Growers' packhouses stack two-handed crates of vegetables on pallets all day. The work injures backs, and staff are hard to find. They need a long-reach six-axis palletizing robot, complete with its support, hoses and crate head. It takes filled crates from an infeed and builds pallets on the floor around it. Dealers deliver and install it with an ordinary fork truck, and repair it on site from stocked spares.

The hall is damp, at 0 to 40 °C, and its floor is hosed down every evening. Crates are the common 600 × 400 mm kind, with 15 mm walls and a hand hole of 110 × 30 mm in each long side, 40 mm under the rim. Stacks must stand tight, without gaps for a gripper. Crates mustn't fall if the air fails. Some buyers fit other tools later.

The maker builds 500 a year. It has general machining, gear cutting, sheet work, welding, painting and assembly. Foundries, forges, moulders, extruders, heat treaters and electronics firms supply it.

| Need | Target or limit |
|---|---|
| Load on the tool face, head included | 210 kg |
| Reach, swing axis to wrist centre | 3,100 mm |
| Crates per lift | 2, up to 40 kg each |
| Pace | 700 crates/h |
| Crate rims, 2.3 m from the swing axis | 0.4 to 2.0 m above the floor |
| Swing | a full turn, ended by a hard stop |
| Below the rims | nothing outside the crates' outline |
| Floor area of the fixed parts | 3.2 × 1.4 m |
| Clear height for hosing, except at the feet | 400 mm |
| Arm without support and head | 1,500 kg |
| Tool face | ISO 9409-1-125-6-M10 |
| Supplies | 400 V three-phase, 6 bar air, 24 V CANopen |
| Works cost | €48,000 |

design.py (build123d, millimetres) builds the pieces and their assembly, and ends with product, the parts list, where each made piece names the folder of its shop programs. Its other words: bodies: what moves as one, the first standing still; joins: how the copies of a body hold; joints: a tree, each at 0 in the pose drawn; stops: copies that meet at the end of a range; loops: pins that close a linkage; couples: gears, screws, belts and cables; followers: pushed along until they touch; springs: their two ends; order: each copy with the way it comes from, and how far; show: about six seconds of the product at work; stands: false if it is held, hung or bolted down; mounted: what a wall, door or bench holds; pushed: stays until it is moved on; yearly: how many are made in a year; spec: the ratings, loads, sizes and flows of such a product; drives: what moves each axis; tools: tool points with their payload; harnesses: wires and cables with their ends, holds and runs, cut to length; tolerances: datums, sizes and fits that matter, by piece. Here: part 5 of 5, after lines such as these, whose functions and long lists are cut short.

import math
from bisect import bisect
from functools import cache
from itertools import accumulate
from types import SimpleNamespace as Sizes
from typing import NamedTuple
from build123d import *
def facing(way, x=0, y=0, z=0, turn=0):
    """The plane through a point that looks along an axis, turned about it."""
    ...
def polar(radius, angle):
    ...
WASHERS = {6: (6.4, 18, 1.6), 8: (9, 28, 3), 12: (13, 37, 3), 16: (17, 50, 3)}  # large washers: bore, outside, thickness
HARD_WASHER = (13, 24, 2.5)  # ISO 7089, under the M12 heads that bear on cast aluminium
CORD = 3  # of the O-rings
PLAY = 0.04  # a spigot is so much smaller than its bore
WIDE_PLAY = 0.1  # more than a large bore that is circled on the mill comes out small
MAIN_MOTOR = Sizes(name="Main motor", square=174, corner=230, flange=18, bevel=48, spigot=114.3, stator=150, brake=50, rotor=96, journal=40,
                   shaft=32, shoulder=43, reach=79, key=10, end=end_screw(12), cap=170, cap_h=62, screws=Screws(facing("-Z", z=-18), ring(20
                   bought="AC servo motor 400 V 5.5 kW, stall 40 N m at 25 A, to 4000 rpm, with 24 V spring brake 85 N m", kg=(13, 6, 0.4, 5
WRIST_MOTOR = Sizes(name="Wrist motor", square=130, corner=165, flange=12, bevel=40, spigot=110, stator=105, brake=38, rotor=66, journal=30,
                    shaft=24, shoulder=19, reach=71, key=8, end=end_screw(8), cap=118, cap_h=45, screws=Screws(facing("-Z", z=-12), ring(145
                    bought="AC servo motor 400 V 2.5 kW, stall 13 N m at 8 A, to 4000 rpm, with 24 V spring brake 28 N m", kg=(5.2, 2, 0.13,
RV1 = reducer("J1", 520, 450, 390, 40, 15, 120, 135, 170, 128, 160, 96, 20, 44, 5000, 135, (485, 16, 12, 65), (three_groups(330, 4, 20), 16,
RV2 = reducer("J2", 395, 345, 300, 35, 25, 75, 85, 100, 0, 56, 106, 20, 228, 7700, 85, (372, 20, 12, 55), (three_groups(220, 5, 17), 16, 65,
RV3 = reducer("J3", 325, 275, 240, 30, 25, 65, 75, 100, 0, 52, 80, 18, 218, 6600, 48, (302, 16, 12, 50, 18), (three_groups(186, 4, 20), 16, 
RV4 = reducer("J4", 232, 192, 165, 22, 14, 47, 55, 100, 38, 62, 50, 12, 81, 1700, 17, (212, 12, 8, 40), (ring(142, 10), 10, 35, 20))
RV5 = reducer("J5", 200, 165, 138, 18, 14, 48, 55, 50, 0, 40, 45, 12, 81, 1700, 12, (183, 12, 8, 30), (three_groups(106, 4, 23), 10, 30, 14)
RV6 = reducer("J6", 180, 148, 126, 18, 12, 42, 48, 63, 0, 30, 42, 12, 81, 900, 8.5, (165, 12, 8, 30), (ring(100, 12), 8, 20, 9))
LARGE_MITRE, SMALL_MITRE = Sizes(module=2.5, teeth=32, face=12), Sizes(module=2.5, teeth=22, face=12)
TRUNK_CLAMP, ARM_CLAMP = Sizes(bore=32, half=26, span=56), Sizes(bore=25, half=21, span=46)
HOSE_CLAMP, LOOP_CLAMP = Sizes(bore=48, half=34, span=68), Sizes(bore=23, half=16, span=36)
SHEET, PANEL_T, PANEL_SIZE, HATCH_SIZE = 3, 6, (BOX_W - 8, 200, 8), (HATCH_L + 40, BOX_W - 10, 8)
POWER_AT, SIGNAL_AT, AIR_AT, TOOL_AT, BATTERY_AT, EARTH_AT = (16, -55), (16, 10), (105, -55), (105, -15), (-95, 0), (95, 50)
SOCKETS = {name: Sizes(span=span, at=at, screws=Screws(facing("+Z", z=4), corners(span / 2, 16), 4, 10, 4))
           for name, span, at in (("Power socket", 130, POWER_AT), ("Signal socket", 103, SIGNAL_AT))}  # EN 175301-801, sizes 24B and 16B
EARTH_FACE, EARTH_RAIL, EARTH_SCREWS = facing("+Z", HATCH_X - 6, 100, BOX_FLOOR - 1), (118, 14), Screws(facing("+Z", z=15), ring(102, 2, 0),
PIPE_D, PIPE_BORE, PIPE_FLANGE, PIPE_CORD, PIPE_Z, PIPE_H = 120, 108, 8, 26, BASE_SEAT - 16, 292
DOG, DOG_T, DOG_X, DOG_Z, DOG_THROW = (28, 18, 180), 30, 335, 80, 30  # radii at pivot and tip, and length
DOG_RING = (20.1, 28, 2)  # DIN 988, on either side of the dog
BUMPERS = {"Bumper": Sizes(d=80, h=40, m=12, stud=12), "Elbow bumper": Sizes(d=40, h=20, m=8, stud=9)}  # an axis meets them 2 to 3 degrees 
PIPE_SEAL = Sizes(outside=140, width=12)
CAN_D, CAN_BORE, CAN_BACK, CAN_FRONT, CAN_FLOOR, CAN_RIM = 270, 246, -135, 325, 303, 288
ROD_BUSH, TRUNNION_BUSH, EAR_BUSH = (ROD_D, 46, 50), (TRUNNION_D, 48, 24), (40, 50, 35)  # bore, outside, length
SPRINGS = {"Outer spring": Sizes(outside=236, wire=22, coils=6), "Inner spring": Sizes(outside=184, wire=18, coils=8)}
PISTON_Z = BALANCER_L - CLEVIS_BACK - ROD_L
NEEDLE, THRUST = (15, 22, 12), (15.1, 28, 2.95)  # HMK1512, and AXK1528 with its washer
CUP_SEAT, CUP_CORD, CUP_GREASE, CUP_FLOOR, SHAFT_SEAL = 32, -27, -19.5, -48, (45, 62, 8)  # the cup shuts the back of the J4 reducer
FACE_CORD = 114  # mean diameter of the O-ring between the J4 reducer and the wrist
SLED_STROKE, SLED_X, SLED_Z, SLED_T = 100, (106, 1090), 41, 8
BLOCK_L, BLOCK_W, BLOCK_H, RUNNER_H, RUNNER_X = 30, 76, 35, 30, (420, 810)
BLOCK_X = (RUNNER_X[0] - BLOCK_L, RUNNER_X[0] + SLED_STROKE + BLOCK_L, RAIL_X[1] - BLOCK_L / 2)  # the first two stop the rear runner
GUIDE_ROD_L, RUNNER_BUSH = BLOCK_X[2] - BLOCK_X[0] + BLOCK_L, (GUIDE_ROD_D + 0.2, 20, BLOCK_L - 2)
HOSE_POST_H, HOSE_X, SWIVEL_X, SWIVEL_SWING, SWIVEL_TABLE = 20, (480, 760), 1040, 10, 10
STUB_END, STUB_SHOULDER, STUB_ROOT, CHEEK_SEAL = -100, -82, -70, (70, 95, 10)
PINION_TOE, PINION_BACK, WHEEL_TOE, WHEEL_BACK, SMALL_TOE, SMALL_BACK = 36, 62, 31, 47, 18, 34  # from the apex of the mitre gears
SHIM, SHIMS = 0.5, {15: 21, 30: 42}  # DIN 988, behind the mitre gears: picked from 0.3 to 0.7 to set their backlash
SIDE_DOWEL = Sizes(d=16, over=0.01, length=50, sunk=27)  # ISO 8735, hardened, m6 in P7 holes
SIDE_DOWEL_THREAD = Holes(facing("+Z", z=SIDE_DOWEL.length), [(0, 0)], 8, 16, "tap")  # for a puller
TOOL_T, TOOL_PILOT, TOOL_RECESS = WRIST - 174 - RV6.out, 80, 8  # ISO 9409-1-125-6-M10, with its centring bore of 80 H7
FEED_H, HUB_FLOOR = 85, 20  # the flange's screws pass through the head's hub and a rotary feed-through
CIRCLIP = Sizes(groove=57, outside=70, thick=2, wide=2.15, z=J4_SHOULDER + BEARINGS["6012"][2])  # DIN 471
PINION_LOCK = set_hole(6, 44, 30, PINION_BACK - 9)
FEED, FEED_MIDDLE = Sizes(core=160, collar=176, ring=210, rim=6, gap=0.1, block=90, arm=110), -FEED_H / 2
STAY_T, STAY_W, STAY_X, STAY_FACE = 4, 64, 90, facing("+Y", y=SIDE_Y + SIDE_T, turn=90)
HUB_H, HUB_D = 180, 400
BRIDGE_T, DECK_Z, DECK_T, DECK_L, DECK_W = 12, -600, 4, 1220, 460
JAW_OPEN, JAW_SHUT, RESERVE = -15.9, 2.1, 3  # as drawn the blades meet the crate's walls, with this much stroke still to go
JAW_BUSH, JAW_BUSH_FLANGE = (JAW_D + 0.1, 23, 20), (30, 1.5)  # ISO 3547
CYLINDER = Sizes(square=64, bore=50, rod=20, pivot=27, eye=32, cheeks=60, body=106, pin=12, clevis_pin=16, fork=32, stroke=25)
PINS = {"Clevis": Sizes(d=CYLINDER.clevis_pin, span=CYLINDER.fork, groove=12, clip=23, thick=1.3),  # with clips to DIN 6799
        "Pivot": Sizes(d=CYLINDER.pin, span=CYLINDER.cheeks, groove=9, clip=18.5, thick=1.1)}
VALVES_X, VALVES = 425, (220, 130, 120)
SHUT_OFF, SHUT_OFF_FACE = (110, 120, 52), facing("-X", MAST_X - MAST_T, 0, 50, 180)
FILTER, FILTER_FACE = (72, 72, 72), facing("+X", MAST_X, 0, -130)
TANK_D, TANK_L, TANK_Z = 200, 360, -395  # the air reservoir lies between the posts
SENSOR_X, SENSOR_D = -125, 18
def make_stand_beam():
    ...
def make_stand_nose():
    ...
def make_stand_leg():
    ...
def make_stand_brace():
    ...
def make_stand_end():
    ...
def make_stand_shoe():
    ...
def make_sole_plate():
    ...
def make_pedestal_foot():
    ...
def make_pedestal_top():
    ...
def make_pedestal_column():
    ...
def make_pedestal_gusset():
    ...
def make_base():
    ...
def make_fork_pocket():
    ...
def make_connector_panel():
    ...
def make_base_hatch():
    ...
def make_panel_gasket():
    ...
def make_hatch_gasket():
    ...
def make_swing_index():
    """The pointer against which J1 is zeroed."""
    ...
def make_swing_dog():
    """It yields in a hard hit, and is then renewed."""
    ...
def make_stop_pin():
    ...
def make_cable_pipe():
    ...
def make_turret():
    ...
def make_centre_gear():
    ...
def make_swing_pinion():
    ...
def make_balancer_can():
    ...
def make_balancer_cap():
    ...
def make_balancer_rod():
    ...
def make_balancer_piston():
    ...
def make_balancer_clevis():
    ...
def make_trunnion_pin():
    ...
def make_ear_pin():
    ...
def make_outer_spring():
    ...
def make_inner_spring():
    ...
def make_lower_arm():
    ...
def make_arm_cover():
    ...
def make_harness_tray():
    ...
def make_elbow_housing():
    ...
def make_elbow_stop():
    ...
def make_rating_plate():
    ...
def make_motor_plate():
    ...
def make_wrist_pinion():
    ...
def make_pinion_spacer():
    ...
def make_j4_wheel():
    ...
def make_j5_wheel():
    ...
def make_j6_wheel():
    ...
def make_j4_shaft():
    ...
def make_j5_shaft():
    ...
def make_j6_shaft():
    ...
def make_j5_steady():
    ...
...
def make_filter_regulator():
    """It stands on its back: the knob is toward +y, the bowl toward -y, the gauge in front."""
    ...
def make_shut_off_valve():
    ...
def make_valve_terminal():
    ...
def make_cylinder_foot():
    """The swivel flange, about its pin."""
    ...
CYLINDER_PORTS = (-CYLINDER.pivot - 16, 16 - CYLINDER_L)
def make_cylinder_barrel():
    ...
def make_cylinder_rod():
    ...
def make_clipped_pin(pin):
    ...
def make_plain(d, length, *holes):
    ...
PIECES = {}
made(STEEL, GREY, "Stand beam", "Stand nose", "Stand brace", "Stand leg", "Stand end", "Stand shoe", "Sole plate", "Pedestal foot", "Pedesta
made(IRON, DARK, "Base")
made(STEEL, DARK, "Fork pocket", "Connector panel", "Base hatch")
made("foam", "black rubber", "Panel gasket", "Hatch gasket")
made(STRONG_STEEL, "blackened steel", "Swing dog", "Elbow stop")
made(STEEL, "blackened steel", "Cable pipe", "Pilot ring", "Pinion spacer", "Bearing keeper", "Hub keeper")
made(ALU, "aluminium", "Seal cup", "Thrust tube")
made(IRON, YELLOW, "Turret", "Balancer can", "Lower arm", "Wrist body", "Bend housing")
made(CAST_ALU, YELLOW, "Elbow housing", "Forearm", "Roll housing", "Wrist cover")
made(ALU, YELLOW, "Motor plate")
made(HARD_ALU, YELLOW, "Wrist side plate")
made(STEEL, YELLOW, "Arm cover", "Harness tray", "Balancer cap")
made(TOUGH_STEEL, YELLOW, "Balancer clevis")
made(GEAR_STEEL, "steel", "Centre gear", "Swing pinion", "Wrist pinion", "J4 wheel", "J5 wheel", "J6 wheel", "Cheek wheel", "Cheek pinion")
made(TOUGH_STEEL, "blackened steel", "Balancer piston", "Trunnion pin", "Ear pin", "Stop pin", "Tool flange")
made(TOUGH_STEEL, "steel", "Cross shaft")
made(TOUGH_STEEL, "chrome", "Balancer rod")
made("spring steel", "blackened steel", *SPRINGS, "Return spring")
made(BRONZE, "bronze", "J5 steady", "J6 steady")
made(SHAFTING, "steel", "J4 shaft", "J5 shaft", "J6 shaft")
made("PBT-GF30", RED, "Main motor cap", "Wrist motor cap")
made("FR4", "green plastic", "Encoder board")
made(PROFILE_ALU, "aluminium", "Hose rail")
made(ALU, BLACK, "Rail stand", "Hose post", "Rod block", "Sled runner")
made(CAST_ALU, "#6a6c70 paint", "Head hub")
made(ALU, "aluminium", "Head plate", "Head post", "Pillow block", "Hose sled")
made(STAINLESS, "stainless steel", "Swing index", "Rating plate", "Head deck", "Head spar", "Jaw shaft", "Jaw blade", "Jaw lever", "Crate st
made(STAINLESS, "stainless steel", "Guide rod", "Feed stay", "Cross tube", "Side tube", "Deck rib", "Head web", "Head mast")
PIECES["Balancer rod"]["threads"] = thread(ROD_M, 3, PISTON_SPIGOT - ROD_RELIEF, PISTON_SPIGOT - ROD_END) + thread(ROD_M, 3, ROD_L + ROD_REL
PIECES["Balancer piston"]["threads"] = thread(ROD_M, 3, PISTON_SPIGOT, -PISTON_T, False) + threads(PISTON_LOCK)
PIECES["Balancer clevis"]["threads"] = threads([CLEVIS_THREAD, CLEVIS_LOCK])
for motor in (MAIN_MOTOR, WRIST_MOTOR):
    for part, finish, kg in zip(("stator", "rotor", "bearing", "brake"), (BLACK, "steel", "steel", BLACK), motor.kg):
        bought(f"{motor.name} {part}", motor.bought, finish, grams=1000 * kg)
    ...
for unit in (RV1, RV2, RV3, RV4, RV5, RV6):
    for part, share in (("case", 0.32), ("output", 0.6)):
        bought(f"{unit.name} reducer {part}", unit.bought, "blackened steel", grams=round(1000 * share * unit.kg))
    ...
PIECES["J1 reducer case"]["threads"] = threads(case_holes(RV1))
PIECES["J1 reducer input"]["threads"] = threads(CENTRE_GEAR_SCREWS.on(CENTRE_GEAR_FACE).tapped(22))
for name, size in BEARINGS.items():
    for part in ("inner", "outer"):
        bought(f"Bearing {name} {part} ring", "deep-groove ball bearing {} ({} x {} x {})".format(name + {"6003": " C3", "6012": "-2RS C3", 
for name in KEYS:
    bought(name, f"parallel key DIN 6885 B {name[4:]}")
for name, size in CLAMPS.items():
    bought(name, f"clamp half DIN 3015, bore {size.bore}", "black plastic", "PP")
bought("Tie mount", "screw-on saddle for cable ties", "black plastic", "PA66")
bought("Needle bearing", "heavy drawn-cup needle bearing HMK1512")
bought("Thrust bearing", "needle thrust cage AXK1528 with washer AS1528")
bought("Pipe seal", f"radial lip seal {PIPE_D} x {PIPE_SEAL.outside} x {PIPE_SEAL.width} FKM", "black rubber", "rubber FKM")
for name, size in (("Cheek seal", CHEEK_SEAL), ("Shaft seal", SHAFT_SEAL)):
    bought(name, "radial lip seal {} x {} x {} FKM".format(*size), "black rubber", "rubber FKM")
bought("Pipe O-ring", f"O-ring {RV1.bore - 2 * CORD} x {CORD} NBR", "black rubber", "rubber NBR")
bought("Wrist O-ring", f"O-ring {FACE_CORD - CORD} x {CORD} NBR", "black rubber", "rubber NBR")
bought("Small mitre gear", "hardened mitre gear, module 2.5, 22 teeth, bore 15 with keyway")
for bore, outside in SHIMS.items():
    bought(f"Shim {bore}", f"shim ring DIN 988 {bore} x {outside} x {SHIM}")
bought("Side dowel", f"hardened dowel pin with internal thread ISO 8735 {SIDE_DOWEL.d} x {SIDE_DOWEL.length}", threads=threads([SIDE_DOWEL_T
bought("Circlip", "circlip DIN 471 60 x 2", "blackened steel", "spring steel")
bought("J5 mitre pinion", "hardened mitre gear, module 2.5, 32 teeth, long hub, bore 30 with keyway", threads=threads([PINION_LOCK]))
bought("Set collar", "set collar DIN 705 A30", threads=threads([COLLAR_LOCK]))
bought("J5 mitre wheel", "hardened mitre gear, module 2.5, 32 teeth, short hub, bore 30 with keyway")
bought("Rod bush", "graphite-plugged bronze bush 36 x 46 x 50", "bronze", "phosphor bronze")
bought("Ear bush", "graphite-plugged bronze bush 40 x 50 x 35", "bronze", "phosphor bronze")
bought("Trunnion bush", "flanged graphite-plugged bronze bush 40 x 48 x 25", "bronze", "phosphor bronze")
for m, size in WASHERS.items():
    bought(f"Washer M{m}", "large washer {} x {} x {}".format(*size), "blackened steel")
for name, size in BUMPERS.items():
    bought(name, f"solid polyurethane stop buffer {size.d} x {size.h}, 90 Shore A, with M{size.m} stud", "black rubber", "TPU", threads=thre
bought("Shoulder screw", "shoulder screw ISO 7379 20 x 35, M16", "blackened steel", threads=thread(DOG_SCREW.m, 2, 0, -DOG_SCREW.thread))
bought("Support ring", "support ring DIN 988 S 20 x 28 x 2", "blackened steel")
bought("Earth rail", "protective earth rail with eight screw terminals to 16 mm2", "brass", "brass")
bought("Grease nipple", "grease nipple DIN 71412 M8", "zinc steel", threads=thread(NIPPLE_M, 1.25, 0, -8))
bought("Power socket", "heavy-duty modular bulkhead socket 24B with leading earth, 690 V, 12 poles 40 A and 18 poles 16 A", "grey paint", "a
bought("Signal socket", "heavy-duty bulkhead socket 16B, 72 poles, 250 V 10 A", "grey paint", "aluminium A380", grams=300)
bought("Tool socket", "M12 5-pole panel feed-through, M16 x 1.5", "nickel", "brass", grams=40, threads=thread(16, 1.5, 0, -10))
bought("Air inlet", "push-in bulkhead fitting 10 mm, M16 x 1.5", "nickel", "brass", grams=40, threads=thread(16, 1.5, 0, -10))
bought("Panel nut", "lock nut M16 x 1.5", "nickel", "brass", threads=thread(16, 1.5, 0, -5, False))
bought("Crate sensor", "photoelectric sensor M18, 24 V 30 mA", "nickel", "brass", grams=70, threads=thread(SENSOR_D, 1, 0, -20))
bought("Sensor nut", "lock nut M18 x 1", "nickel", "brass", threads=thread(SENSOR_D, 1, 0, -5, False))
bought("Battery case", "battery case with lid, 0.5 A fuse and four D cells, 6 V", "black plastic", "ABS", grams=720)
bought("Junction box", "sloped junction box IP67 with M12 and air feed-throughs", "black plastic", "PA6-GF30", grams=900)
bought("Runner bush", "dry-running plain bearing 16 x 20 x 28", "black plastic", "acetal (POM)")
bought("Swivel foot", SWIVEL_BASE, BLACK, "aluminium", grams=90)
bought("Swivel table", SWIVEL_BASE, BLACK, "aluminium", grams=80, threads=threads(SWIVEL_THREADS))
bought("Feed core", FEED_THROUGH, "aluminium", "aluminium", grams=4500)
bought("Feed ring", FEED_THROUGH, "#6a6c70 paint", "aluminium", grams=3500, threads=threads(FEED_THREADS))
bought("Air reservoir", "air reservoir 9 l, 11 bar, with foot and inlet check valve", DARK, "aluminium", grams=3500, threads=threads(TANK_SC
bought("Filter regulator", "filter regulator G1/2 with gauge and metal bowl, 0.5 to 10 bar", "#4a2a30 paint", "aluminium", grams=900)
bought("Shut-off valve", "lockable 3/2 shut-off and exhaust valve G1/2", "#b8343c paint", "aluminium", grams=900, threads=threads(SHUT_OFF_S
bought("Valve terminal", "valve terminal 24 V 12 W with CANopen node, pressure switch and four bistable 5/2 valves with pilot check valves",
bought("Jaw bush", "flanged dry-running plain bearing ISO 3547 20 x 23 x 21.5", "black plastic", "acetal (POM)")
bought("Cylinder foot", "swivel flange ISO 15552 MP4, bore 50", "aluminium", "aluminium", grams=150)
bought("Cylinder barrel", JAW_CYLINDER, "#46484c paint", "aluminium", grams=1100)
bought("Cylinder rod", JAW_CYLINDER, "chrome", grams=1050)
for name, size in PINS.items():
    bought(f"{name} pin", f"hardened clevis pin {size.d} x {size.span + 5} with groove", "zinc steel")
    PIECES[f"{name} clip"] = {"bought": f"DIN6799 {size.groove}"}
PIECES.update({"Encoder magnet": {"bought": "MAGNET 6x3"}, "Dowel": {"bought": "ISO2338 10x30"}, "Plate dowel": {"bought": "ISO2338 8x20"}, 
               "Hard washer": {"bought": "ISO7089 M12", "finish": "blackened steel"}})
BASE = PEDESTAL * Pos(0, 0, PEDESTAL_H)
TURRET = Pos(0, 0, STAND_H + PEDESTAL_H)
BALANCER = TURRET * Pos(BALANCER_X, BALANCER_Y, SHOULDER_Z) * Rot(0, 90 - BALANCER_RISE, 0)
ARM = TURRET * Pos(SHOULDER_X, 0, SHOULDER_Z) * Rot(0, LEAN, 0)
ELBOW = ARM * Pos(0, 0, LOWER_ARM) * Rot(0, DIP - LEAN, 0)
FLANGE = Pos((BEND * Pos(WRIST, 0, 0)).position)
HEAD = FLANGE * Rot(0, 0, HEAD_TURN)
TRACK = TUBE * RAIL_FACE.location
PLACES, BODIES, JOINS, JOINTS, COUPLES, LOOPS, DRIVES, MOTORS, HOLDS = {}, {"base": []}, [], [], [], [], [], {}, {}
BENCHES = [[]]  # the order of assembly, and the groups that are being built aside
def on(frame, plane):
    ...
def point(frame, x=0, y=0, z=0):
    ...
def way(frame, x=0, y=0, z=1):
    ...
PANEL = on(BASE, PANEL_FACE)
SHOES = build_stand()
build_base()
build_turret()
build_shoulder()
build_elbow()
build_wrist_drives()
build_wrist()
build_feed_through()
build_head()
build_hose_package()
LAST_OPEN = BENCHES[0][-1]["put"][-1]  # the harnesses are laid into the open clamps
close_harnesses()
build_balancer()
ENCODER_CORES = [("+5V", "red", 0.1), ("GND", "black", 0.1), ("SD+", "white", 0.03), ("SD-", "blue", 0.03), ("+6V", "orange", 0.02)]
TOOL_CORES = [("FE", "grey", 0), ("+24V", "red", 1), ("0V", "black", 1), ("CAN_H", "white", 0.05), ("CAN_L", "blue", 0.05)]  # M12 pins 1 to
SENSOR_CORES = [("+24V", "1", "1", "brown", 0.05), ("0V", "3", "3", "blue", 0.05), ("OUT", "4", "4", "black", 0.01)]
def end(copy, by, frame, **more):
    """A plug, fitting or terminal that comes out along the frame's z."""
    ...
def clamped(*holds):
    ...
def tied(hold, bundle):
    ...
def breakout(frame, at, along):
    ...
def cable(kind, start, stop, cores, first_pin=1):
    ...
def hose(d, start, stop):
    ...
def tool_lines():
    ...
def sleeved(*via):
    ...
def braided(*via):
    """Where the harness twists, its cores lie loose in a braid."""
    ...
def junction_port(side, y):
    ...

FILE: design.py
def arm_harness():
    inside, rail = lambda spot, z: on(PANEL, facing("-Z", *spot, z)), on(BASE, EARTH_FACE)
    ends = {"power": end("Connector panel-1", "heavy-duty", inside(POWER_AT, 0), drawn="Power socket-1", amps=40, mm2=10),
            **{name: end("Earth rail-1", "screw", on(rail, facing("-Y", x, -EARTH_RAIL[1] / 2, 9)), row=way(rail, 1, 0, 0), pitch=11, mm2=16) for name, x in (("supply earth", -38.5), ("motor earths", 11))},
            "signal": end("Connector panel-1", "heavy-duty", inside(SIGNAL_AT, 0), drawn="Signal socket-1", amps=10, keyed="other insert"),
            "battery": end("Battery case-1", "JST PHD 12", inside(BATTERY_AT, -2)),
            "earth": end("Screw M6x10-1", "ring M6", inside(EARTH_AT, 0), out=way(PANEL, -1, 0, 0), row=way(PANEL, 0, 0, -1)),
            "tool in": end("Tool socket-1", "solder", inside(TOOL_AT, -10)), "air in": end("Air inlet-1", "fitting", inside(AIR_AT, -10)),
            "tool out": end("Junction box-1", "M12 5", junction_port(-1, -28)), "air out": end("Junction box-1", "fitting", junction_port(-1, -8))}
    cables, wires = tool_lines(), [["PE", "power.31", "supply earth.1", "10 mm2 green-yellow flex"], ["PE", "power.32", "earth.1", "4 mm2 green-yellow flex"]]
    exits = {"J1": [0, 1, 0], "J2": [0, 0, 1], "J3": [0, 1, 0], "J5": [0, -1, 0], "J6": [0, -1, 0]}  # angled plugs
    for n, (axis, motor) in enumerate(MOTORS.items()):
        power, encoder = (on(motor.place, mouth) for mouth in motor_sockets(motor.size))
        more = {"keyed": "marked with its axis", **({"exit": exits[axis]} if axis in exits else {})}
        ends.update({f"{axis} power": end(motor.stator, "M23 6", power, amps=30, mm2=6, **more), f"{axis} encoder": end(motor.brake, "M12 5", encoder, **more)})
        size, coat, amps, brake = (6, "silicone", 25, 1.3) if motor.size is MAIN_MOTOR else (1.5, "PTFE flex", 8, 0.8)
        cores = [*((net, 3 * n + k, pin, f"{size} mm2 {colour} {coat}", amps) for k, net, pin, colour in ((1, "U", 1, "brown"), (2, "V", 2, "black"), (3, "W", 6, "grey"))),
                 *((net, 2 * n + k, pin, f"0.75 mm2 {colour} PTFE flex", brake) for k, net, pin, colour in ((19, "BK+", 4, "red"), (20, "BK-", 5, "white")))]
        wires += [[f"{axis} {net}", f"power.{pole}", f"{axis} power.{pin}", f"{kind} 600 V", load] for net, pole, pin, kind, load in cores]
        wires.append(["PE", f"motor earths.{n + 1}", f"{axis} power.3", f"{size} mm2 green-yellow PTFE flex 600 V"])
        cables.append(cable("5x0.25 screened robot cable", "signal", f"{axis} encoder", [(f"{axis} {net}" if "SD" in net else net, *rest) for net, *rest in ENCODER_CORES], 5 * n + 1))
        wires += [["+6V", f"battery.{2 * n + 1}", f"signal.{5 * n + 5}", "AWG26 orange", 0.02], ["GND", f"battery.{2 * n + 2}", f"signal.{5 * n + 2}", "AWG26 black", 0.02]]
    holds = {**clamped("base", "pipe", "deck", "arm foot", "arm top", "elbow"), **tied("turret", 21), **tied("elbow side", 18), **tied("elbow top", 17),
             "J2": breakout(TURRET, (0, -130, 790), (1, -0.6, 0)), "J5": breakout(ELBOW, (-121, -180, 300), (0, 0, 1))}
    runs = [*([name, length, "base"] for name, length in (("power", 160), ("signal", 187), ("tool in", 205), ("air in", 200), ("motor earths", 130))),
            sleeved("signal", 170, "battery"), ["power", 230, "earth"], ["power", 150, "supply earth"],
            braided("base", 1210, point(BASE, -150, 70, 40), point(BASE, 0, 110, 45), point(BASE, 0, 0, 200), point(BASE, 0, 0, 420), point(TURRET, -40, 30, 540), "pipe"),
            sleeved("pipe", 450, point(TURRET, -300, 140, 462), point(TURRET, -230, 70, 460), "turret"),
            sleeved("turret", 270, "J1 power"), ["turret", 255, "J1 encoder"], sleeved("turret", 490, point(TURRET, -130, -75, 680), "J2"), sleeved("J2", 245, "J2 power"), ["J2", 290, "J2 encoder"],
            sleeved("pipe", 370, point(TURRET, -200, 270, 410), "deck"), sleeved("deck", 930, point(TURRET, 300, 350, 560), "arm foot"), sleeved("arm foot", 390, "arm top"),
            sleeved("arm top", 915, point(ARM, -260, 300, 920), "elbow"),
            *(run for axis, power, encoder in (("J3", 195, 265), ("J4", 175, 215), ("J6", 200, 195)) for run in (sleeved("elbow", power, f"{axis} power"), ["elbow", encoder, f"{axis} encoder"])),
            sleeved("elbow", 400, point(ELBOW, -170, -180, 90), "elbow side"), sleeved("elbow side", 75, "J5"), sleeved("J5", 290, "J5 power"), ["J5", 315, "J5 encoder"],
            sleeved("J5", 215, "elbow top"), ["elbow top", 390, "tool out"], ["elbow top", 430, "air out"]]  # with slack for the sled's stroke
    return {"name": "Arm", "after": LAST_OPEN, "ends": ends, "holds": holds, "runs": runs, "wires": wires, "cables": cables}


def encoder_leads(axis):
    """From the motor's M12 socket to the board under the cap."""
    motor = MOTORS[axis]
    return {"name": f"{axis} encoder leads", "after": motor.board_screw, "runs": [["socket", 36, "board"]],
            "ends": {"socket": end(motor.brake, "lead", motor.back * Pos(-37, 0, 0), row=way(motor.back, 0, 1, 0), pitch=1.2), "board": {"board": motor.board, "ref": "J1"}},
            "wires": [[net, f"socket.{k}", f"board.{k}", f"AWG28 {colour} PTFE", amps] for k, (net, colour, amps) in enumerate(ENCODER_CORES, 1)]}


def hose_package():
    """A corrugated conduit lies along the sled, arches over the wrist and curls round the hub. That curl is its slack for the whole range of J4 and J5."""
    inlet = lambda z: on(FLANGE, facing("-X", -FEED.block / 2, STAY_FACE.origin.Y - 24, FEED_MIDDLE + z))
    arch = [point(FLANGE, *spot) for spot in ((-205, 125, 705), (25, 80, 580), (210, -45, 440), (300, -215, 265), (240, -360, 60), (40, -370, -80), (-110, -235, -85))]
    straight = [b - a + slack for a, b, slack in zip(HOSE_X, (HOSE_X[1], SWIVEL_X), (0.5, 5))]
    return {"name": "Hose package", "after": LAST_OPEN, "cables": tool_lines(), "holds": clamped("sled 0", "sled 1", "swivel", "wrist"),
            "ends": {"tool in": end("Junction box-1", "M12 5", junction_port(1, 10)), "air in": end("Junction box-1", "fitting", junction_port(1, -10)),
                     "tool out": end("Feed ring-1", "M12 5", inlet(10)), "air out": end("Feed ring-1", "fitting", inlet(-10))},
            "runs": [["tool in", 98, "sled 0"], ["air in", 143, "sled 0"], ["wrist", 270, "tool out"], ["wrist", 280, "air out"],
                     {"via": ["sled 0", straight[0], "sled 1", straight[1], "swivel", 1980, *arch, "wrist"], "cover": "conduit 36"}]}


def head_supply():
    """The bus cable and the air hoses from the feed-through to the valve terminal."""
    outlet = lambda y: on(HEAD, facing("-Z", 0, y, TOOL_RECESS - FEED_H))
    port = lambda face, size, side: on(on(HEAD, face), facing("+X" if side > 0 else "-X", side * size[0] / 2, 0, size[2] / 2))
    valves = on(HEAD, VALVE_FACE)
    air = {"Reservoir hose": (("Feed core-1", outlet(-12)), [220], ("Air reservoir-1", HEAD * Pos(0, -12, TANK_Z + TANK_D / 2 + 5))),
           "Filter hose": (("Air reservoir-1", on(HEAD, facing("+X", TANK_L / 2, 0, TANK_Z))), [700, point(HEAD, 480, 40, -390), point(HEAD, 610, 115, -230)], ("Filter regulator-1", port(FILTER_FACE, FILTER, 1))),
           "Shut-off hose": (("Filter regulator-1", port(FILTER_FACE, FILTER, -1)), [270], ("Shut-off valve-1", port(SHUT_OFF_FACE, SHUT_OFF, 1))),
           "Valve hose": (("Shut-off valve-1", port(SHUT_OFF_FACE, SHUT_OFF, -1)), [230], ("Valve terminal-1", on(valves, facing("+Y", 80, VALVES[1] / 2, 80))))}
    return [{"name": "Head bus", "after": LAST_OPEN, "runs": [["in", 560, point(HEAD, 70, 12, -240), "out"]], "cables": [cable("5x0.5 screened robot cable", "in", "out", TOOL_CORES)],
             "ends": {"in": end("Feed core-1", "lead", outlet(12)), "out": end("Valve terminal-1", "M12 5", on(valves, facing("-Z", -55)))}},
            *({"name": name, "after": LAST_OPEN, "ends": {"in": end(start[0], "fitting", start[1]), "out": end(stop[0], "fitting", stop[1])},
               "runs": [["in", *via, "out"]], "cables": [hose(10, "in", "out")]} for name, (start, via, stop) in air.items())]


def sensor_cable():
    return {"name": "Crate sensor", "after": LAST_OPEN, "holds": clamped("loop top", "loop foot"),
            "ends": {"valves": end("Valve terminal-1", "M12 4", on(HEAD * VALVE_FACE.location, facing("-Y", -95, -VALVES[1] / 2, 25)), exit=way(HEAD, -1, 0, 0)),
                     "sensor": end("Crate sensor-1", "M12 4", HEAD * Pos(SENSOR_X, 0, DECK_Z + DECK_T + 40), exit=way(HEAD, -1, 0, 0))},
            "runs": [["valves", 750, *(point(HEAD, *polar(215, angle), 6 - HUB_H) for angle in (-50, -90, -130)), "loop top"],
                     {"via": ["loop top", 690, point(HEAD, -515, 0, -360), "loop foot"], "cover": "conduit 17"}, ["loop foot", 210, "sensor"]],
            "cables": [{"kind": "3x0.25 cable", "from": "valves", "to": "sensor", "cores": SENSOR_CORES}]}


def cylinder_lines(n):
    """Two hoses and the jaw switch's cable, from the underside of the valve terminal."""
    barrel, place = f"Cylinder barrel-{n + 1}", HEAD * CYLINDER_PLACES[n]
    x, y, _ = CYLINDER_PLACES[n].position
    under = lambda k: on(HEAD * VALVE_FACE.location, facing("-Z", 40 - 20 * k, math.copysign(36 if x > 0 else 12, y)))
    ports = [on(place, facing("-Y", y=-CYLINDER.square / 2 - 12, z=z)) for z in CYLINDER_PORTS]
    ends = {"open": end("Valve terminal-1", "fitting", under(2)), "input": end("Valve terminal-1", "M8 4", under(1)), "shut": end("Valve terminal-1", "fitting", under(0)),
            "cap": end(barrel, "fitting", ports[0]), "nose": end(barrel, "fitting", ports[1]), "switch": end(barrel, "lead", on(place, facing("-Y", y=3 - CYLINDER.square / 2, z=-130)))}
    lines = [hose(6, "open", "cap"), hose(6, "shut", "nose"), {"kind": "3x0.25 cable", "from": "input", "to": "switch", "cores": SENSOR_CORES}]
    if x > 0:
        return [{"name": f"Jaw {n + 1} {line['to']}", "after": LAST_OPEN, "ends": {name: ends[name] for name in (line["from"], line["to"])}, "runs": [[line["from"], length, line["to"]]], "cables": [line]}
                for line, length in zip(lines, (190, 380, 255))]
    near, far = (f"head tie {k + 2 * (y < 0)}" for k in range(2))
    runs = [*([line["from"], length, near] for line, length in zip(lines, (330, 375, 355))), sleeved(near, 275, far),
            *([far, length, line["to"]] for line, length in zip(lines, (230, 375, 285)))]
    return [{"name": f"Jaw {n + 1}", "after": LAST_OPEN, "ends": ends, "holds": {**tied(near, 12), **tied(far, 12)}, "runs": runs, "cables": lines}]


HARNESSES = [arm_harness(), *map(encoder_leads, MOTORS), hose_package(), *head_supply(), sensor_cable(), *(line for n in range(len(CYLINDER_PLACES)) for line in cylinder_lines(n))]


def copies(piece, shape):
    return [place * shape for place in PLACES[piece]]


if __name__ == "__main__":
    assembly = Compound(children=[
        *copies("Stand shoe", make_stand_shoe()),  # Stand shoe
        *copies("Stand leg", make_stand_leg()),  # Stand leg
        *copies("Stand beam", make_stand_beam()),  # Stand beam
        *copies("Stand end", make_stand_end()),  # Stand end
        *copies("Stand nose", make_stand_nose()),  # Stand nose
        *copies("Stand brace", make_stand_brace()),  # Stand brace
        *copies("Sole plate", make_sole_plate()),  # Sole plate
        *copies("Pedestal foot", make_pedestal_foot()),  # Pedestal foot
        *copies("Pedestal column", make_pedestal_column()),  # Pedestal column
        *copies("Pedestal gusset", make_pedestal_gusset()),  # Pedestal gusset
        *copies("Pedestal top", make_pedestal_top()),  # Pedestal top
        *copies("Base", make_base()),  # Base
        *copies("Set screw M12x12", make_set_screw(12, 12)),  # Set screw M12x12
        *copies("Cable pipe", make_cable_pipe()),  # Cable pipe
        *copies("Pipe O-ring", make_o_ring(RV1.bore)),  # Pipe O-ring
        *copies("J1 reducer case", make_reducer_case(RV1)),  # J1 reducer case
        *copies("J1 reducer output", make_reducer_output(RV1)),  # J1 reducer output
        *copies("J1 reducer input", make_reducer_input(RV1)),  # J1 reducer input
        *copies("J1 reducer bearing", make_ring(*race(RV1))),  # J1 reducer bearing
        *copies("J1 lip seal", make_lip_seal(RV1.hub, race(RV1)[1], 8)),  # J1 lip seal
        *copies("J1 O-ring", make_o_ring(RV1.body)),  # J1 O-ring
        *copies("Fork pocket", make_fork_pocket()),  # Fork pocket
        *copies("Swing index", make_swing_index()),  # Swing index
        *copies("Hatch gasket", make_hatch_gasket()),  # Hatch gasket
        *copies("Panel gasket", make_panel_gasket()),  # Panel gasket
        *copies("Earth rail", make_earth_rail()),  # Earth rail
        *copies("Swing dog", make_swing_dog()),  # Swing dog
        *copies("Support ring", make_ring(*DOG_RING)),  # Support ring
        *copies("Shoulder screw", make_shoulder_screw()),  # Shoulder screw
        *copies("Stop pin", make_stop_pin()),  # Stop pin
        *copies("Trunk clamp half", make_clamp_half(TRUNK_CLAMP)),  # Trunk clamp half
        *copies("Connector panel", make_connector_panel()),  # Connector panel
        *copies("Power socket", make_panel_socket(SOCKETS["Power socket"])),  # Power socket
        *copies("Signal socket", make_panel_socket(SOCKETS["Signal socket"])),  # Signal socket
        *copies("Battery case", make_battery_case()),  # Battery case
        *copies("Air inlet", make_bulkhead(16, PANEL_T, 22, 10, 7)),  # Air inlet
        *copies("Panel nut", make_thin_nut(16)),  # Panel nut
        *copies("Tool socket", make_bulkhead(16, PANEL_T, 18, 10)),  # Tool socket
        *copies("Centre gear", make_centre_gear()),  # Centre gear
        *copies("Turret", make_turret()),  # Turret
        *copies("Pipe seal", make_lip_seal(PIPE_D, PIPE_SEAL.outside, PIPE_SEAL.width)),  # Pipe seal
        *copies("Main motor stator", make_motor_stator(MAIN_MOTOR)),  # Main motor stator
        *copies("Main motor rotor", make_motor_rotor(MAIN_MOTOR)),  # Main motor rotor
        *copies("Main motor brake", make_motor_brake(MAIN_MOTOR)),  # Main motor brake
        *copies("Main motor bearing", make_ring(MAIN_MOTOR.journal, MAIN_MOTOR.race, RACE_W)),  # Main motor bearing
        *copies("Main motor lip seal", make_lip_seal(MAIN_MOTOR.journal, MAIN_MOTOR.seal, SPIGOT_L)),  # Main motor lip seal
        *copies("Main motor O-ring", make_o_ring(MAIN_MOTOR.spigot)),  # Main motor O-ring
        *copies("Encoder magnet", make_plain(6, 3)),  # Encoder magnet
        *copies("Encoder board", make_encoder_board()),  # Encoder board
        *copies("Main motor cap", make_main_motor_cap()),  # Main motor cap
        *copies("Main motor cap O-ring", make_o_ring(cap_cord(MAIN_MOTOR) + 0.8 * CORD)),  # Main motor cap O-ring
        *copies("Swing pinion", make_swing_pinion()),  # Swing pinion
        *copies("Washer M12", make_ring(*WASHERS[12])),  # Washer M12
        *copies("Grease nipple", make_grease_nipple()),  # Grease nipple
        *copies("Bumper", make_bumper(BUMPERS["Bumper"])),  # Bumper
        *copies("Arm clamp half", make_clamp_half(ARM_CLAMP)),  # Arm clamp half
        *copies("Tie mount", make_tie_mount()),  # Tie mount
        *copies("J2 reducer case", make_reducer_case(RV2)),  # J2 reducer case
        *copies("J2 reducer output", make_reducer_output(RV2)),  # J2 reducer output
        *copies("J2 reducer input", make_reducer_input(RV2)),  # J2 reducer input
        *copies("J2 reducer bearing", make_ring(*race(RV2))),  # J2 reducer bearing
        *copies("J2 lip seal", make_lip_seal(RV2.hub, race(RV2)[1], 8)),  # J2 lip seal
        *copies("J2 O-ring", make_o_ring(RV2.body)),  # J2 O-ring
        *copies("Lower arm", make_lower_arm()),  # Lower arm
        *copies("Ear bush", make_bush(*EAR_BUSH)),  # Ear bush
        *copies("Arm cover", make_arm_cover()),  # Arm cover
        *copies("Harness tray", make_harness_tray()),  # Harness tray
        *copies("Elbow housing", make_elbow_housing()),  # Elbow housing
        *copies("Rating plate", make_rating_plate()),  # Rating plate
        *copies("Elbow stop", make_elbow_stop()),  # Elbow stop
        *copies("Elbow bumper", make_bumper(BUMPERS["Elbow bumper"])),  # Elbow bumper
        *copies("Set screw M8x12", make_set_screw(8, 12)),  # Set screw M8x12
        *copies("J3 reducer case", make_reducer_case(RV3)),  # J3 reducer case
        *copies("J3 reducer output", make_reducer_output(RV3)),  # J3 reducer output
        *copies("J3 reducer input", make_reducer_input(RV3)),  # J3 reducer input
        *copies("J3 reducer bearing", make_ring(*race(RV3))),  # J3 reducer bearing
        *copies("J3 lip seal", make_lip_seal(RV3.hub, race(RV3)[1], 8)),  # J3 lip seal
        *copies("J3 O-ring", make_o_ring(RV3.body)),  # J3 O-ring
        *copies("Pilot ring", make_pilot_ring()),  # Pilot ring
        *copies("Forearm", make_forearm()),  # Forearm
        *copies("Hard washer", make_ring(*HARD_WASHER)),  # Hard washer
        *copies("Roll housing", make_roll_housing()),  # Roll housing
        *copies("J4 shaft", make_j4_shaft()),  # J4 shaft
        *copies("Key 8x5x25", make_key("Key 8x5x25")),  # Key 8x5x25
        *copies("J4 wheel", make_j4_wheel()),  # J4 wheel
        *copies("Hub keeper", make_hub_keeper()),  # Hub keeper
        *copies("Circlip", make_clip(CIRCLIP.groove, CIRCLIP.outside, CIRCLIP.thick, 6)),  # Circlip
        *copies("Bearing 6012 inner ring", make_bearing_ring("6012", outer=False)),  # Bearing 6012 inner ring
        *copies("Bearing 6012 outer ring", make_bearing_ring("6012", outer=True)),  # Bearing 6012 outer ring
        *copies("Bearing 6006 inner ring", make_bearing_ring("6006", outer=False)),  # Bearing 6006 inner ring
        *copies("Bearing 6006 outer ring", make_bearing_ring("6006", outer=True)),  # Bearing 6006 outer ring
        *copies("Seal cup", make_seal_cup()),  # Seal cup
        *copies("Shaft seal", make_lip_seal(*SHAFT_SEAL)),  # Shaft seal
        *copies("J4 O-ring", make_o_ring(RV4.body)),  # J4 O-ring
        *copies("J4 reducer case", make_reducer_case(RV4)),  # J4 reducer case
        *copies("J4 reducer output", make_reducer_output(RV4)),  # J4 reducer output
        *copies("J4 reducer input", make_reducer_input(RV4)),  # J4 reducer input
        *copies("J4 reducer bearing", make_ring(*race(RV4))),  # J4 reducer bearing
        *copies("J4 lip seal", make_lip_seal(RV4.hub, race(RV4)[1], 8)),  # J4 lip seal
        *copies("Wrist O-ring", make_o_ring(FACE_CORD + 0.8 * CORD)),  # Wrist O-ring
        *copies("Thrust tube", make_thrust_tube()),  # Thrust tube
        *copies("J5 shaft", make_j5_shaft()),  # J5 shaft
        *copies("Needle bearing", make_bush(NEEDLE[0] + PLAY, *NEEDLE[1:])),  # Needle bearing
        *copies("J5 steady", make_j5_steady()),  # J5 steady
        *copies("Set collar", make_set_collar()),  # Set collar
        *copies("Set screw M8x8", make_set_screw(8, 8)),  # Set screw M8x8
        *copies("Bearing 6406 inner ring", make_bearing_ring("6406", outer=False)),  # Bearing 6406 inner ring
        *copies("Bearing 6406 outer ring", make_bearing_ring("6406", outer=True)),  # Bearing 6406 outer ring
        *copies("Key 8x5x14", make_key("Key 8x5x14")),  # Key 8x5x14
        *copies("J5 mitre pinion", make_mitre_gear(LARGE_MITRE, 30, 8, PINION_TOE, PINION_BACK, PINION_LOCK)),  # J5 mitre pinion
        *copies("Set screw M6x6", make_set_screw(6, 6)),  # Set screw M6x6
        *copies("J5 wheel", make_j5_wheel()),  # J5 wheel
        *copies("J6 shaft", make_j6_shaft()),  # J6 shaft
        *copies("J6 steady", make_j6_steady()),  # J6 steady
        *copies("Thrust bearing", make_ring(*THRUST)),  # Thrust bearing
        *copies("Key 5x5x16", make_key("Key 5x5x16")),  # Key 5x5x16
        *copies("Small mitre gear", make_mitre_gear(SMALL_MITRE, 15, 5, SMALL_TOE, SMALL_BACK)),  # Small mitre gear
        *copies("Shim 15", make_ring(15 + WIDE_PLAY, SHIMS[15], SHIM)),  # Shim 15
        *copies("Shim 30", make_ring(30 + WIDE_PLAY, SHIMS[30], SHIM)),  # Shim 30
        *copies("J6 wheel", make_j6_wheel()),  # J6 wheel
        *copies("Washer M6", make_ring(*WASHERS[6])),  # Washer M6
        *copies("Motor plate", make_motor_plate()),  # Motor plate
        *copies("Plate dowel", make_plain(8, 20)),  # Plate dowel
        *copies("Wrist motor stator", make_motor_stator(WRIST_MOTOR)),  # Wrist motor stator
        *copies("Wrist motor rotor", make_motor_rotor(WRIST_MOTOR)),  # Wrist motor rotor
        *copies("Wrist motor brake", make_motor_brake(WRIST_MOTOR)),  # Wrist motor brake
        *copies("Wrist motor bearing", make_ring(WRIST_MOTOR.journal, WRIST_MOTOR.race, RACE_W)),  # Wrist motor bearing
        *copies("Wrist motor lip seal", make_lip_seal(WRIST_MOTOR.journal, WRIST_MOTOR.seal, SPIGOT_L)),  # Wrist motor lip seal
        *copies("Wrist motor O-ring", make_o_ring(WRIST_MOTOR.spigot)),  # Wrist motor O-ring
        *copies("Wrist motor cap", make_wrist_motor_cap()),  # Wrist motor cap
        *copies("Wrist motor cap O-ring", make_o_ring(cap_cord(WRIST_MOTOR) + 0.8 * CORD)),  # Wrist motor cap O-ring
        *copies("Pinion spacer", make_pinion_spacer()),  # Pinion spacer
        *copies("Wrist pinion", make_wrist_pinion()),  # Wrist pinion
        *copies("Washer M8", make_ring(*WASHERS[8])),  # Washer M8
        *copies("Wrist body", make_wrist_body()),  # Wrist body
        *copies("Cross shaft", make_cross_shaft()),  # Cross shaft
        *copies("Bearing 6003 inner ring", make_bearing_ring("6003", outer=False)),  # Bearing 6003 inner ring
        *copies("Bearing 6003 outer ring", make_bearing_ring("6003", outer=True)),  # Bearing 6003 outer ring
        *copies("J5 reducer case", make_reducer_case(RV5)),  # J5 reducer case
        *copies("J5 reducer output", make_reducer_output(RV5)),  # J5 reducer output
        *copies("J5 reducer input", make_reducer_input(RV5)),  # J5 reducer input
        *copies("J5 reducer bearing", make_ring(*race(RV5))),  # J5 reducer bearing
        *copies("J5 lip seal", make_lip_seal(RV5.hub, race(RV5)[1], 8)),  # J5 lip seal
        *copies("J5 O-ring", make_o_ring(RV5.body)),  # J5 O-ring
        *copies("J5 mitre wheel", make_mitre_gear(LARGE_MITRE, 30, 8, WHEEL_TOE, WHEEL_BACK)),  # J5 mitre wheel
        *copies("Bend housing", make_bend_housing()),  # Bend housing
        *copies("Cheek seal", make_lip_seal(*CHEEK_SEAL)),  # Cheek seal
        *copies("Wrist side plate", make_wrist_side_plate()),  # Wrist side plate
        *copies("Side dowel", make_plain(SIDE_DOWEL.d + SIDE_DOWEL.over, SIDE_DOWEL.length, SIDE_DOWEL_THREAD)),  # Side dowel
        *copies("Bearing keeper", make_bearing_keeper()),  # Bearing keeper
        *copies("Cheek wheel", make_cheek_wheel()),  # Cheek wheel
        *copies("Cheek pinion", make_cheek_pinion()),  # Cheek pinion
        *copies("Wrist cover", make_wrist_cover()),  # Wrist cover
        *copies("J6 reducer case", make_reducer_case(RV6)),  # J6 reducer case
        *copies("J6 reducer output", make_reducer_output(RV6)),  # J6 reducer output
        *copies("J6 reducer input", make_reducer_input(RV6)),  # J6 reducer input
        *copies("J6 reducer bearing", make_ring(*race(RV6))),  # J6 reducer bearing
        *copies("J6 lip seal", make_lip_seal(RV6.hub, race(RV6)[1], 8)),  # J6 lip seal
        *copies("J6 O-ring", make_o_ring(RV6.body)),  # J6 O-ring
        *copies("Tool flange", make_tool_flange()),  # Tool flange
        *copies("Dowel", make_plain(10, 30)),  # Dowel
        *copies("Feed core", make_feed_core()),  # Feed core
        *copies("Feed ring", make_feed_ring()),  # Feed ring
        *copies("Feed stay", make_feed_stay()),  # Feed stay
        *copies("Head hub", make_head_hub()),  # Head hub
        *copies("Head deck", make_head_deck()),  # Head deck
        *copies("Head spar", make_head_spar()),  # Head spar
        *copies("Cross tube", make_cross_tube()),  # Cross tube
        *copies("Side tube", make_side_tube()),  # Side tube
        *copies("Deck rib", make_deck_rib()),  # Deck rib
        *copies("Head web", make_head_web()),  # Head web
        *copies("Crate stop", make_crate_stop()),  # Crate stop
        *copies("Head post", make_head_post()),  # Head post
        *copies("Crate sensor", make_bulkhead(SENSOR_D, DECK_T, 40, 20)),  # Crate sensor
        *copies("Sensor nut", make_thin_nut(SENSOR_D)),  # Sensor nut
        *copies("Loop clamp half", make_clamp_half(LOOP_CLAMP)),  # Loop clamp half
        *copies("Jaw shaft", make_jaw_shaft()),  # Jaw shaft
        *copies("Jaw lever", make_jaw_lever()),  # Jaw lever
        *copies("Jaw blade", make_jaw_blade()),  # Jaw blade
        *copies("Pillow block", make_pillow_block()),  # Pillow block
        *copies("Jaw bush", make_flanged_bush(*JAW_BUSH, *JAW_BUSH_FLANGE)),  # Jaw bush
        *copies("Cylinder foot", make_cylinder_foot()),  # Cylinder foot
        *copies("Cylinder barrel", make_cylinder_barrel()),  # Cylinder barrel
        *copies("Cylinder rod", make_cylinder_rod()),  # Cylinder rod
        *copies("Clevis pin", make_clipped_pin(PINS["Clevis"])),  # Clevis pin
        *copies("Clevis clip", make_pin_clip(PINS["Clevis"])),  # Clevis clip
        *copies("Pivot pin", make_clipped_pin(PINS["Pivot"])),  # Pivot pin
        *copies("Pivot clip", make_pin_clip(PINS["Pivot"])),  # Pivot clip
        *copies("Head plate", make_head_plate()),  # Head plate
        *copies("Head mast", make_head_mast()),  # Head mast
        *copies("Air reservoir", make_air_reservoir()),  # Air reservoir
        *copies("Filter regulator", make_filter_regulator()),  # Filter regulator
        *copies("Shut-off valve", make_shut_off_valve()),  # Shut-off valve
        *copies("Valve terminal", make_valve_terminal()),  # Valve terminal
        *copies("Hose clamp half", make_clamp_half(HOSE_CLAMP)),  # Hose clamp half
        *copies("Rail stand", make_rail_stand()),  # Rail stand
        *copies("Hose rail", make_hose_rail()),  # Hose rail
        *copies("Guide rod", make_guide_rod()),  # Guide rod
        *copies("Rod block", make_rod_block()),  # Rod block
        *copies("Sled runner", make_sled_runner()),  # Sled runner
        *copies("Runner bush", make_bush(*RUNNER_BUSH)),  # Runner bush
        *copies("Return spring", make_return_spring()),  # Return spring
        *copies("Hose sled", make_hose_sled()),  # Hose sled
        *copies("Swivel foot", make_swivel_foot()),  # Swivel foot
        *copies("Swivel table", make_swivel_table()),  # Swivel table
        *copies("Junction box", make_junction_box()),  # Junction box
        *copies("Hose post", make_hose_post()),  # Hose post
        *copies("Lock nut", make_lock_nut()),  # Lock nut
        *copies("Base hatch", make_base_hatch()),  # Base hatch
        *copies("Balancer can", make_balancer_can()),  # Balancer can
        *copies("Rod bush", make_bush(*ROD_BUSH)),  # Rod bush
        *copies("Trunnion bush", make_flanged_bush(*TRUNNION_BUSH[:2], TRUNNION_BUSH[2] - 1, 64, 1.8)),  # Trunnion bush
        *copies("Outer spring", make_outer_spring()),  # Outer spring
        *copies("Inner spring", make_inner_spring()),  # Inner spring
        *copies("Balancer rod", make_balancer_rod()),  # Balancer rod
        *copies("Balancer piston", make_balancer_piston()),  # Balancer piston
        *copies("Balancer clevis", make_balancer_clevis()),  # Balancer clevis
        *copies("Balancer cap", make_balancer_cap()),  # Balancer cap
        *copies("Trunnion pin", make_trunnion_pin()),  # Trunnion pin
        *copies("Ear pin", make_ear_pin()),  # Ear pin
        *copies("Washer M16", make_ring(*WASHERS[16])),  # Washer M16
        *copies("Set screw M16x16", make_set_screw(16, 16)),  # Set screw M16x16
        *copies("Screw M3x8", make_screw(3, 8)),  # Screw M3x8
        *copies("Screw M4x10", make_screw(4, 10)),  # Screw M4x10
        *copies("Screw M4x12", make_screw(4, 12)),  # Screw M4x12
        *copies("Screw M6x10", make_screw(6, 10)),  # Screw M6x10
        *copies("Screw M6x12", make_screw(6, 12)),  # Screw M6x12
        *copies("Screw M6x16", make_screw(6, 16)),  # Screw M6x16
        *copies("Screw M6x20", make_screw(6, 20)),  # Screw M6x20
        *copies("Screw M6x25", make_screw(6, 25)),  # Screw M6x25
        *copies("Screw M6x40", make_screw(6, 40)),  # Screw M6x40
        *copies("Screw M6x45", make_screw(6, 45)),  # Screw M6x45
        *copies("Screw M6x50", make_screw(6, 50)),  # Screw M6x50
        *copies("Screw M6x60", make_screw(6, 60)),  # Screw M6x60
        *copies("Screw M6x80", make_screw(6, 80)),  # Screw M6x80
        *copies("Screw M6x100", make_screw(6, 100)),  # Screw M6x100
        *copies("Screw M8x16", make_screw(8, 16)),  # Screw M8x16
        *copies("Screw M8x20", make_screw(8, 20)),  # Screw M8x20
        *copies("Screw M8x25", make_screw(8, 25)),  # Screw M8x25
        *copies("Screw M8x30", make_screw(8, 30)),  # Screw M8x30
        *copies("Screw M8x40", make_screw(8, 40)),  # Screw M8x40
        *copies("Screw M10x25", make_screw(10, 25)),  # Screw M10x25
        *copies("Screw M10x30", make_screw(10, 30)),  # Screw M10x30
        *copies("Screw M10x35", make_screw(10, 35)),  # Screw M10x35
        *copies("Screw M10x120", make_screw(10, 120)),  # Screw M10x120
        *copies("Screw M12x25", make_screw(12, 25)),  # Screw M12x25
        *copies("Screw M12x30", make_screw(12, 30)),  # Screw M12x30
        *copies("Screw M12x35", make_screw(12, 35)),  # Screw M12x35
        *copies("Screw M12x45", make_screw(12, 45)),  # Screw M12x45
        *copies("Screw M12x50", make_screw(12, 50)),  # Screw M12x50
        *copies("Screw M12x55", make_screw(12, 55)),  # Screw M12x55
        *copies("Screw M12x65", make_screw(12, 65)),  # Screw M12x65
        *copies("Screw M12x90", make_screw(12, 90)),  # Screw M12x90
        *copies("Screw M16x25", make_screw(16, 25)),  # Screw M16x25
        *copies("Screw M16x50", make_screw(16, 50)),  # Screw M16x50
        *copies("Screw M16x60", make_screw(16, 60)),  # Screw M16x60
        *copies("Screw M16x65", make_screw(16, 65)),  # Screw M16x65
        *copies("Screw M20x45", make_screw(20, 45)),  # Screw M20x45
        *copies("Screw M20x60", make_screw(20, 60)),  # Screw M20x60
    ])

# Rated and peak torque in N m, and speed in degrees a second: no more than motor torque x ratio x 0.82, and within the reducer's ratings.
# Stretched out with 210 kg, head included, J2 holds at most 7,250 N m beyond its balancer and J3 6,000; the peaks bring both to speed in 0.7 s.
RATINGS = {"J1": (5000, 12000, 120), "J2": (7400, 17500, 105), "J3": (6600, 12000, 110), "J4": (1700, 3400, 140), "J5": (1700, 3000, 140), "J6": (900, 1500, 220)}
JAWS = [f"jaw {n + 1}" for n in range(len(JAW_PLACES))]

product = {
    "name": "Long-reach six-axis palletizing robot with crate head",
    "yearly": 500,
    "pieces": PIECES,
    "bodies": BODIES,
    "joins": JOINS,
    "joints": JOINTS,
    "stops": [{"joint": "dog", "at": at, "between": ["Swing dog-1", "Base-1"]} for at in (0, -2 * DOG_THROW)]
    + [{"joint": "hose sled", "at": at, "between": ["Sled runner-1", f"Rod block-{n}"]} for n, at in ((1, 0), (2, SLED_STROKE))]
    + [{"joint": "hose swivel", "at": at, "between": ["Swivel table-1", "Swivel foot-1"]} for at in (-SWIVEL_SWING, SWIVEL_SWING)],
    "followers": [{"joint": "dog", "between": ["Swing dog-1", "Stop pin-1"], "pushed": True}],
    "loops": LOOPS,
    "couples": COUPLES,
    "springs": [{"copy": f"{name}-1", "from": ["balancer", point(BALANCER, z=CAN_FLOOR)], "to": ["balancer rod", point(BALANCER, z=PISTON_Z)]} for name in SPRINGS]
    + [{"copy": f"Return spring-{n}", "from": ["upper arm", point(TRACK, BLOCK_X[2] - BLOCK_L / 2, *spot)], "to": ["hose sled", point(TRACK, RUNNER_X[1] + BLOCK_L / 2, *spot)]}
       for n, spot in enumerate(GUIDE_RODS, 1)],
    "drives": [{"joint": axis, "by": [MOTORS[axis].stator, MOTORS[axis].rotor], "rated": rated, "peak": peak, "speed": speed, "brake": True,
                **{"J5": {"with": "J4"}, "J6": {"with": "J5"}}.get(axis, {})} for axis, (rated, peak, speed) in RATINGS.items()] + DRIVES,
    "tools": [{"on": "Tool flange-1", "at": point(HEAD), "payload_kg": 210}],  # the rating includes the head's 120 kg, which leaves 90 for crates
    "harnesses": HARNESSES,
    "order": BENCHES[0],
    "show": [
        {"move": dict.fromkeys(JAWS, JAW_OPEN), "seconds": 0.4},
        {"move": {"J2": -10, "J3": -10, "J5": 20}, "seconds": 0.8},
        {"move": {"J1": -100, "J4": 20, "J6": -100}, "seconds": 1.3},
        {"move": {"J2": 20, "J3": -16, "J4": 0, "J5": -4}, "seconds": 0.9},
        {"move": dict.fromkeys(JAWS, 0), "seconds": 0.4},
        {"move": {"J2": -10, "J3": -10, "J5": 20}, "seconds": 0.8},
        {"move": {"J1": 0, "J6": 0}, "seconds": 1.3},
        {"move": {"J2": 0, "J3": 0, "J5": 0}, "seconds": 0.7}],
    "tolerances": {"together": [["Motor plate", "Elbow housing"], ["Wrist side plate", "Bend housing"]]},  # their two dowel holes are reamed through both, and they stay a pair
    "stands": False,
    "mounted": SHOES,  # four M16 floor anchors in each: it would tip without them
    "spec": {"grams": (1350 + 720 + 90) * 1000},
}
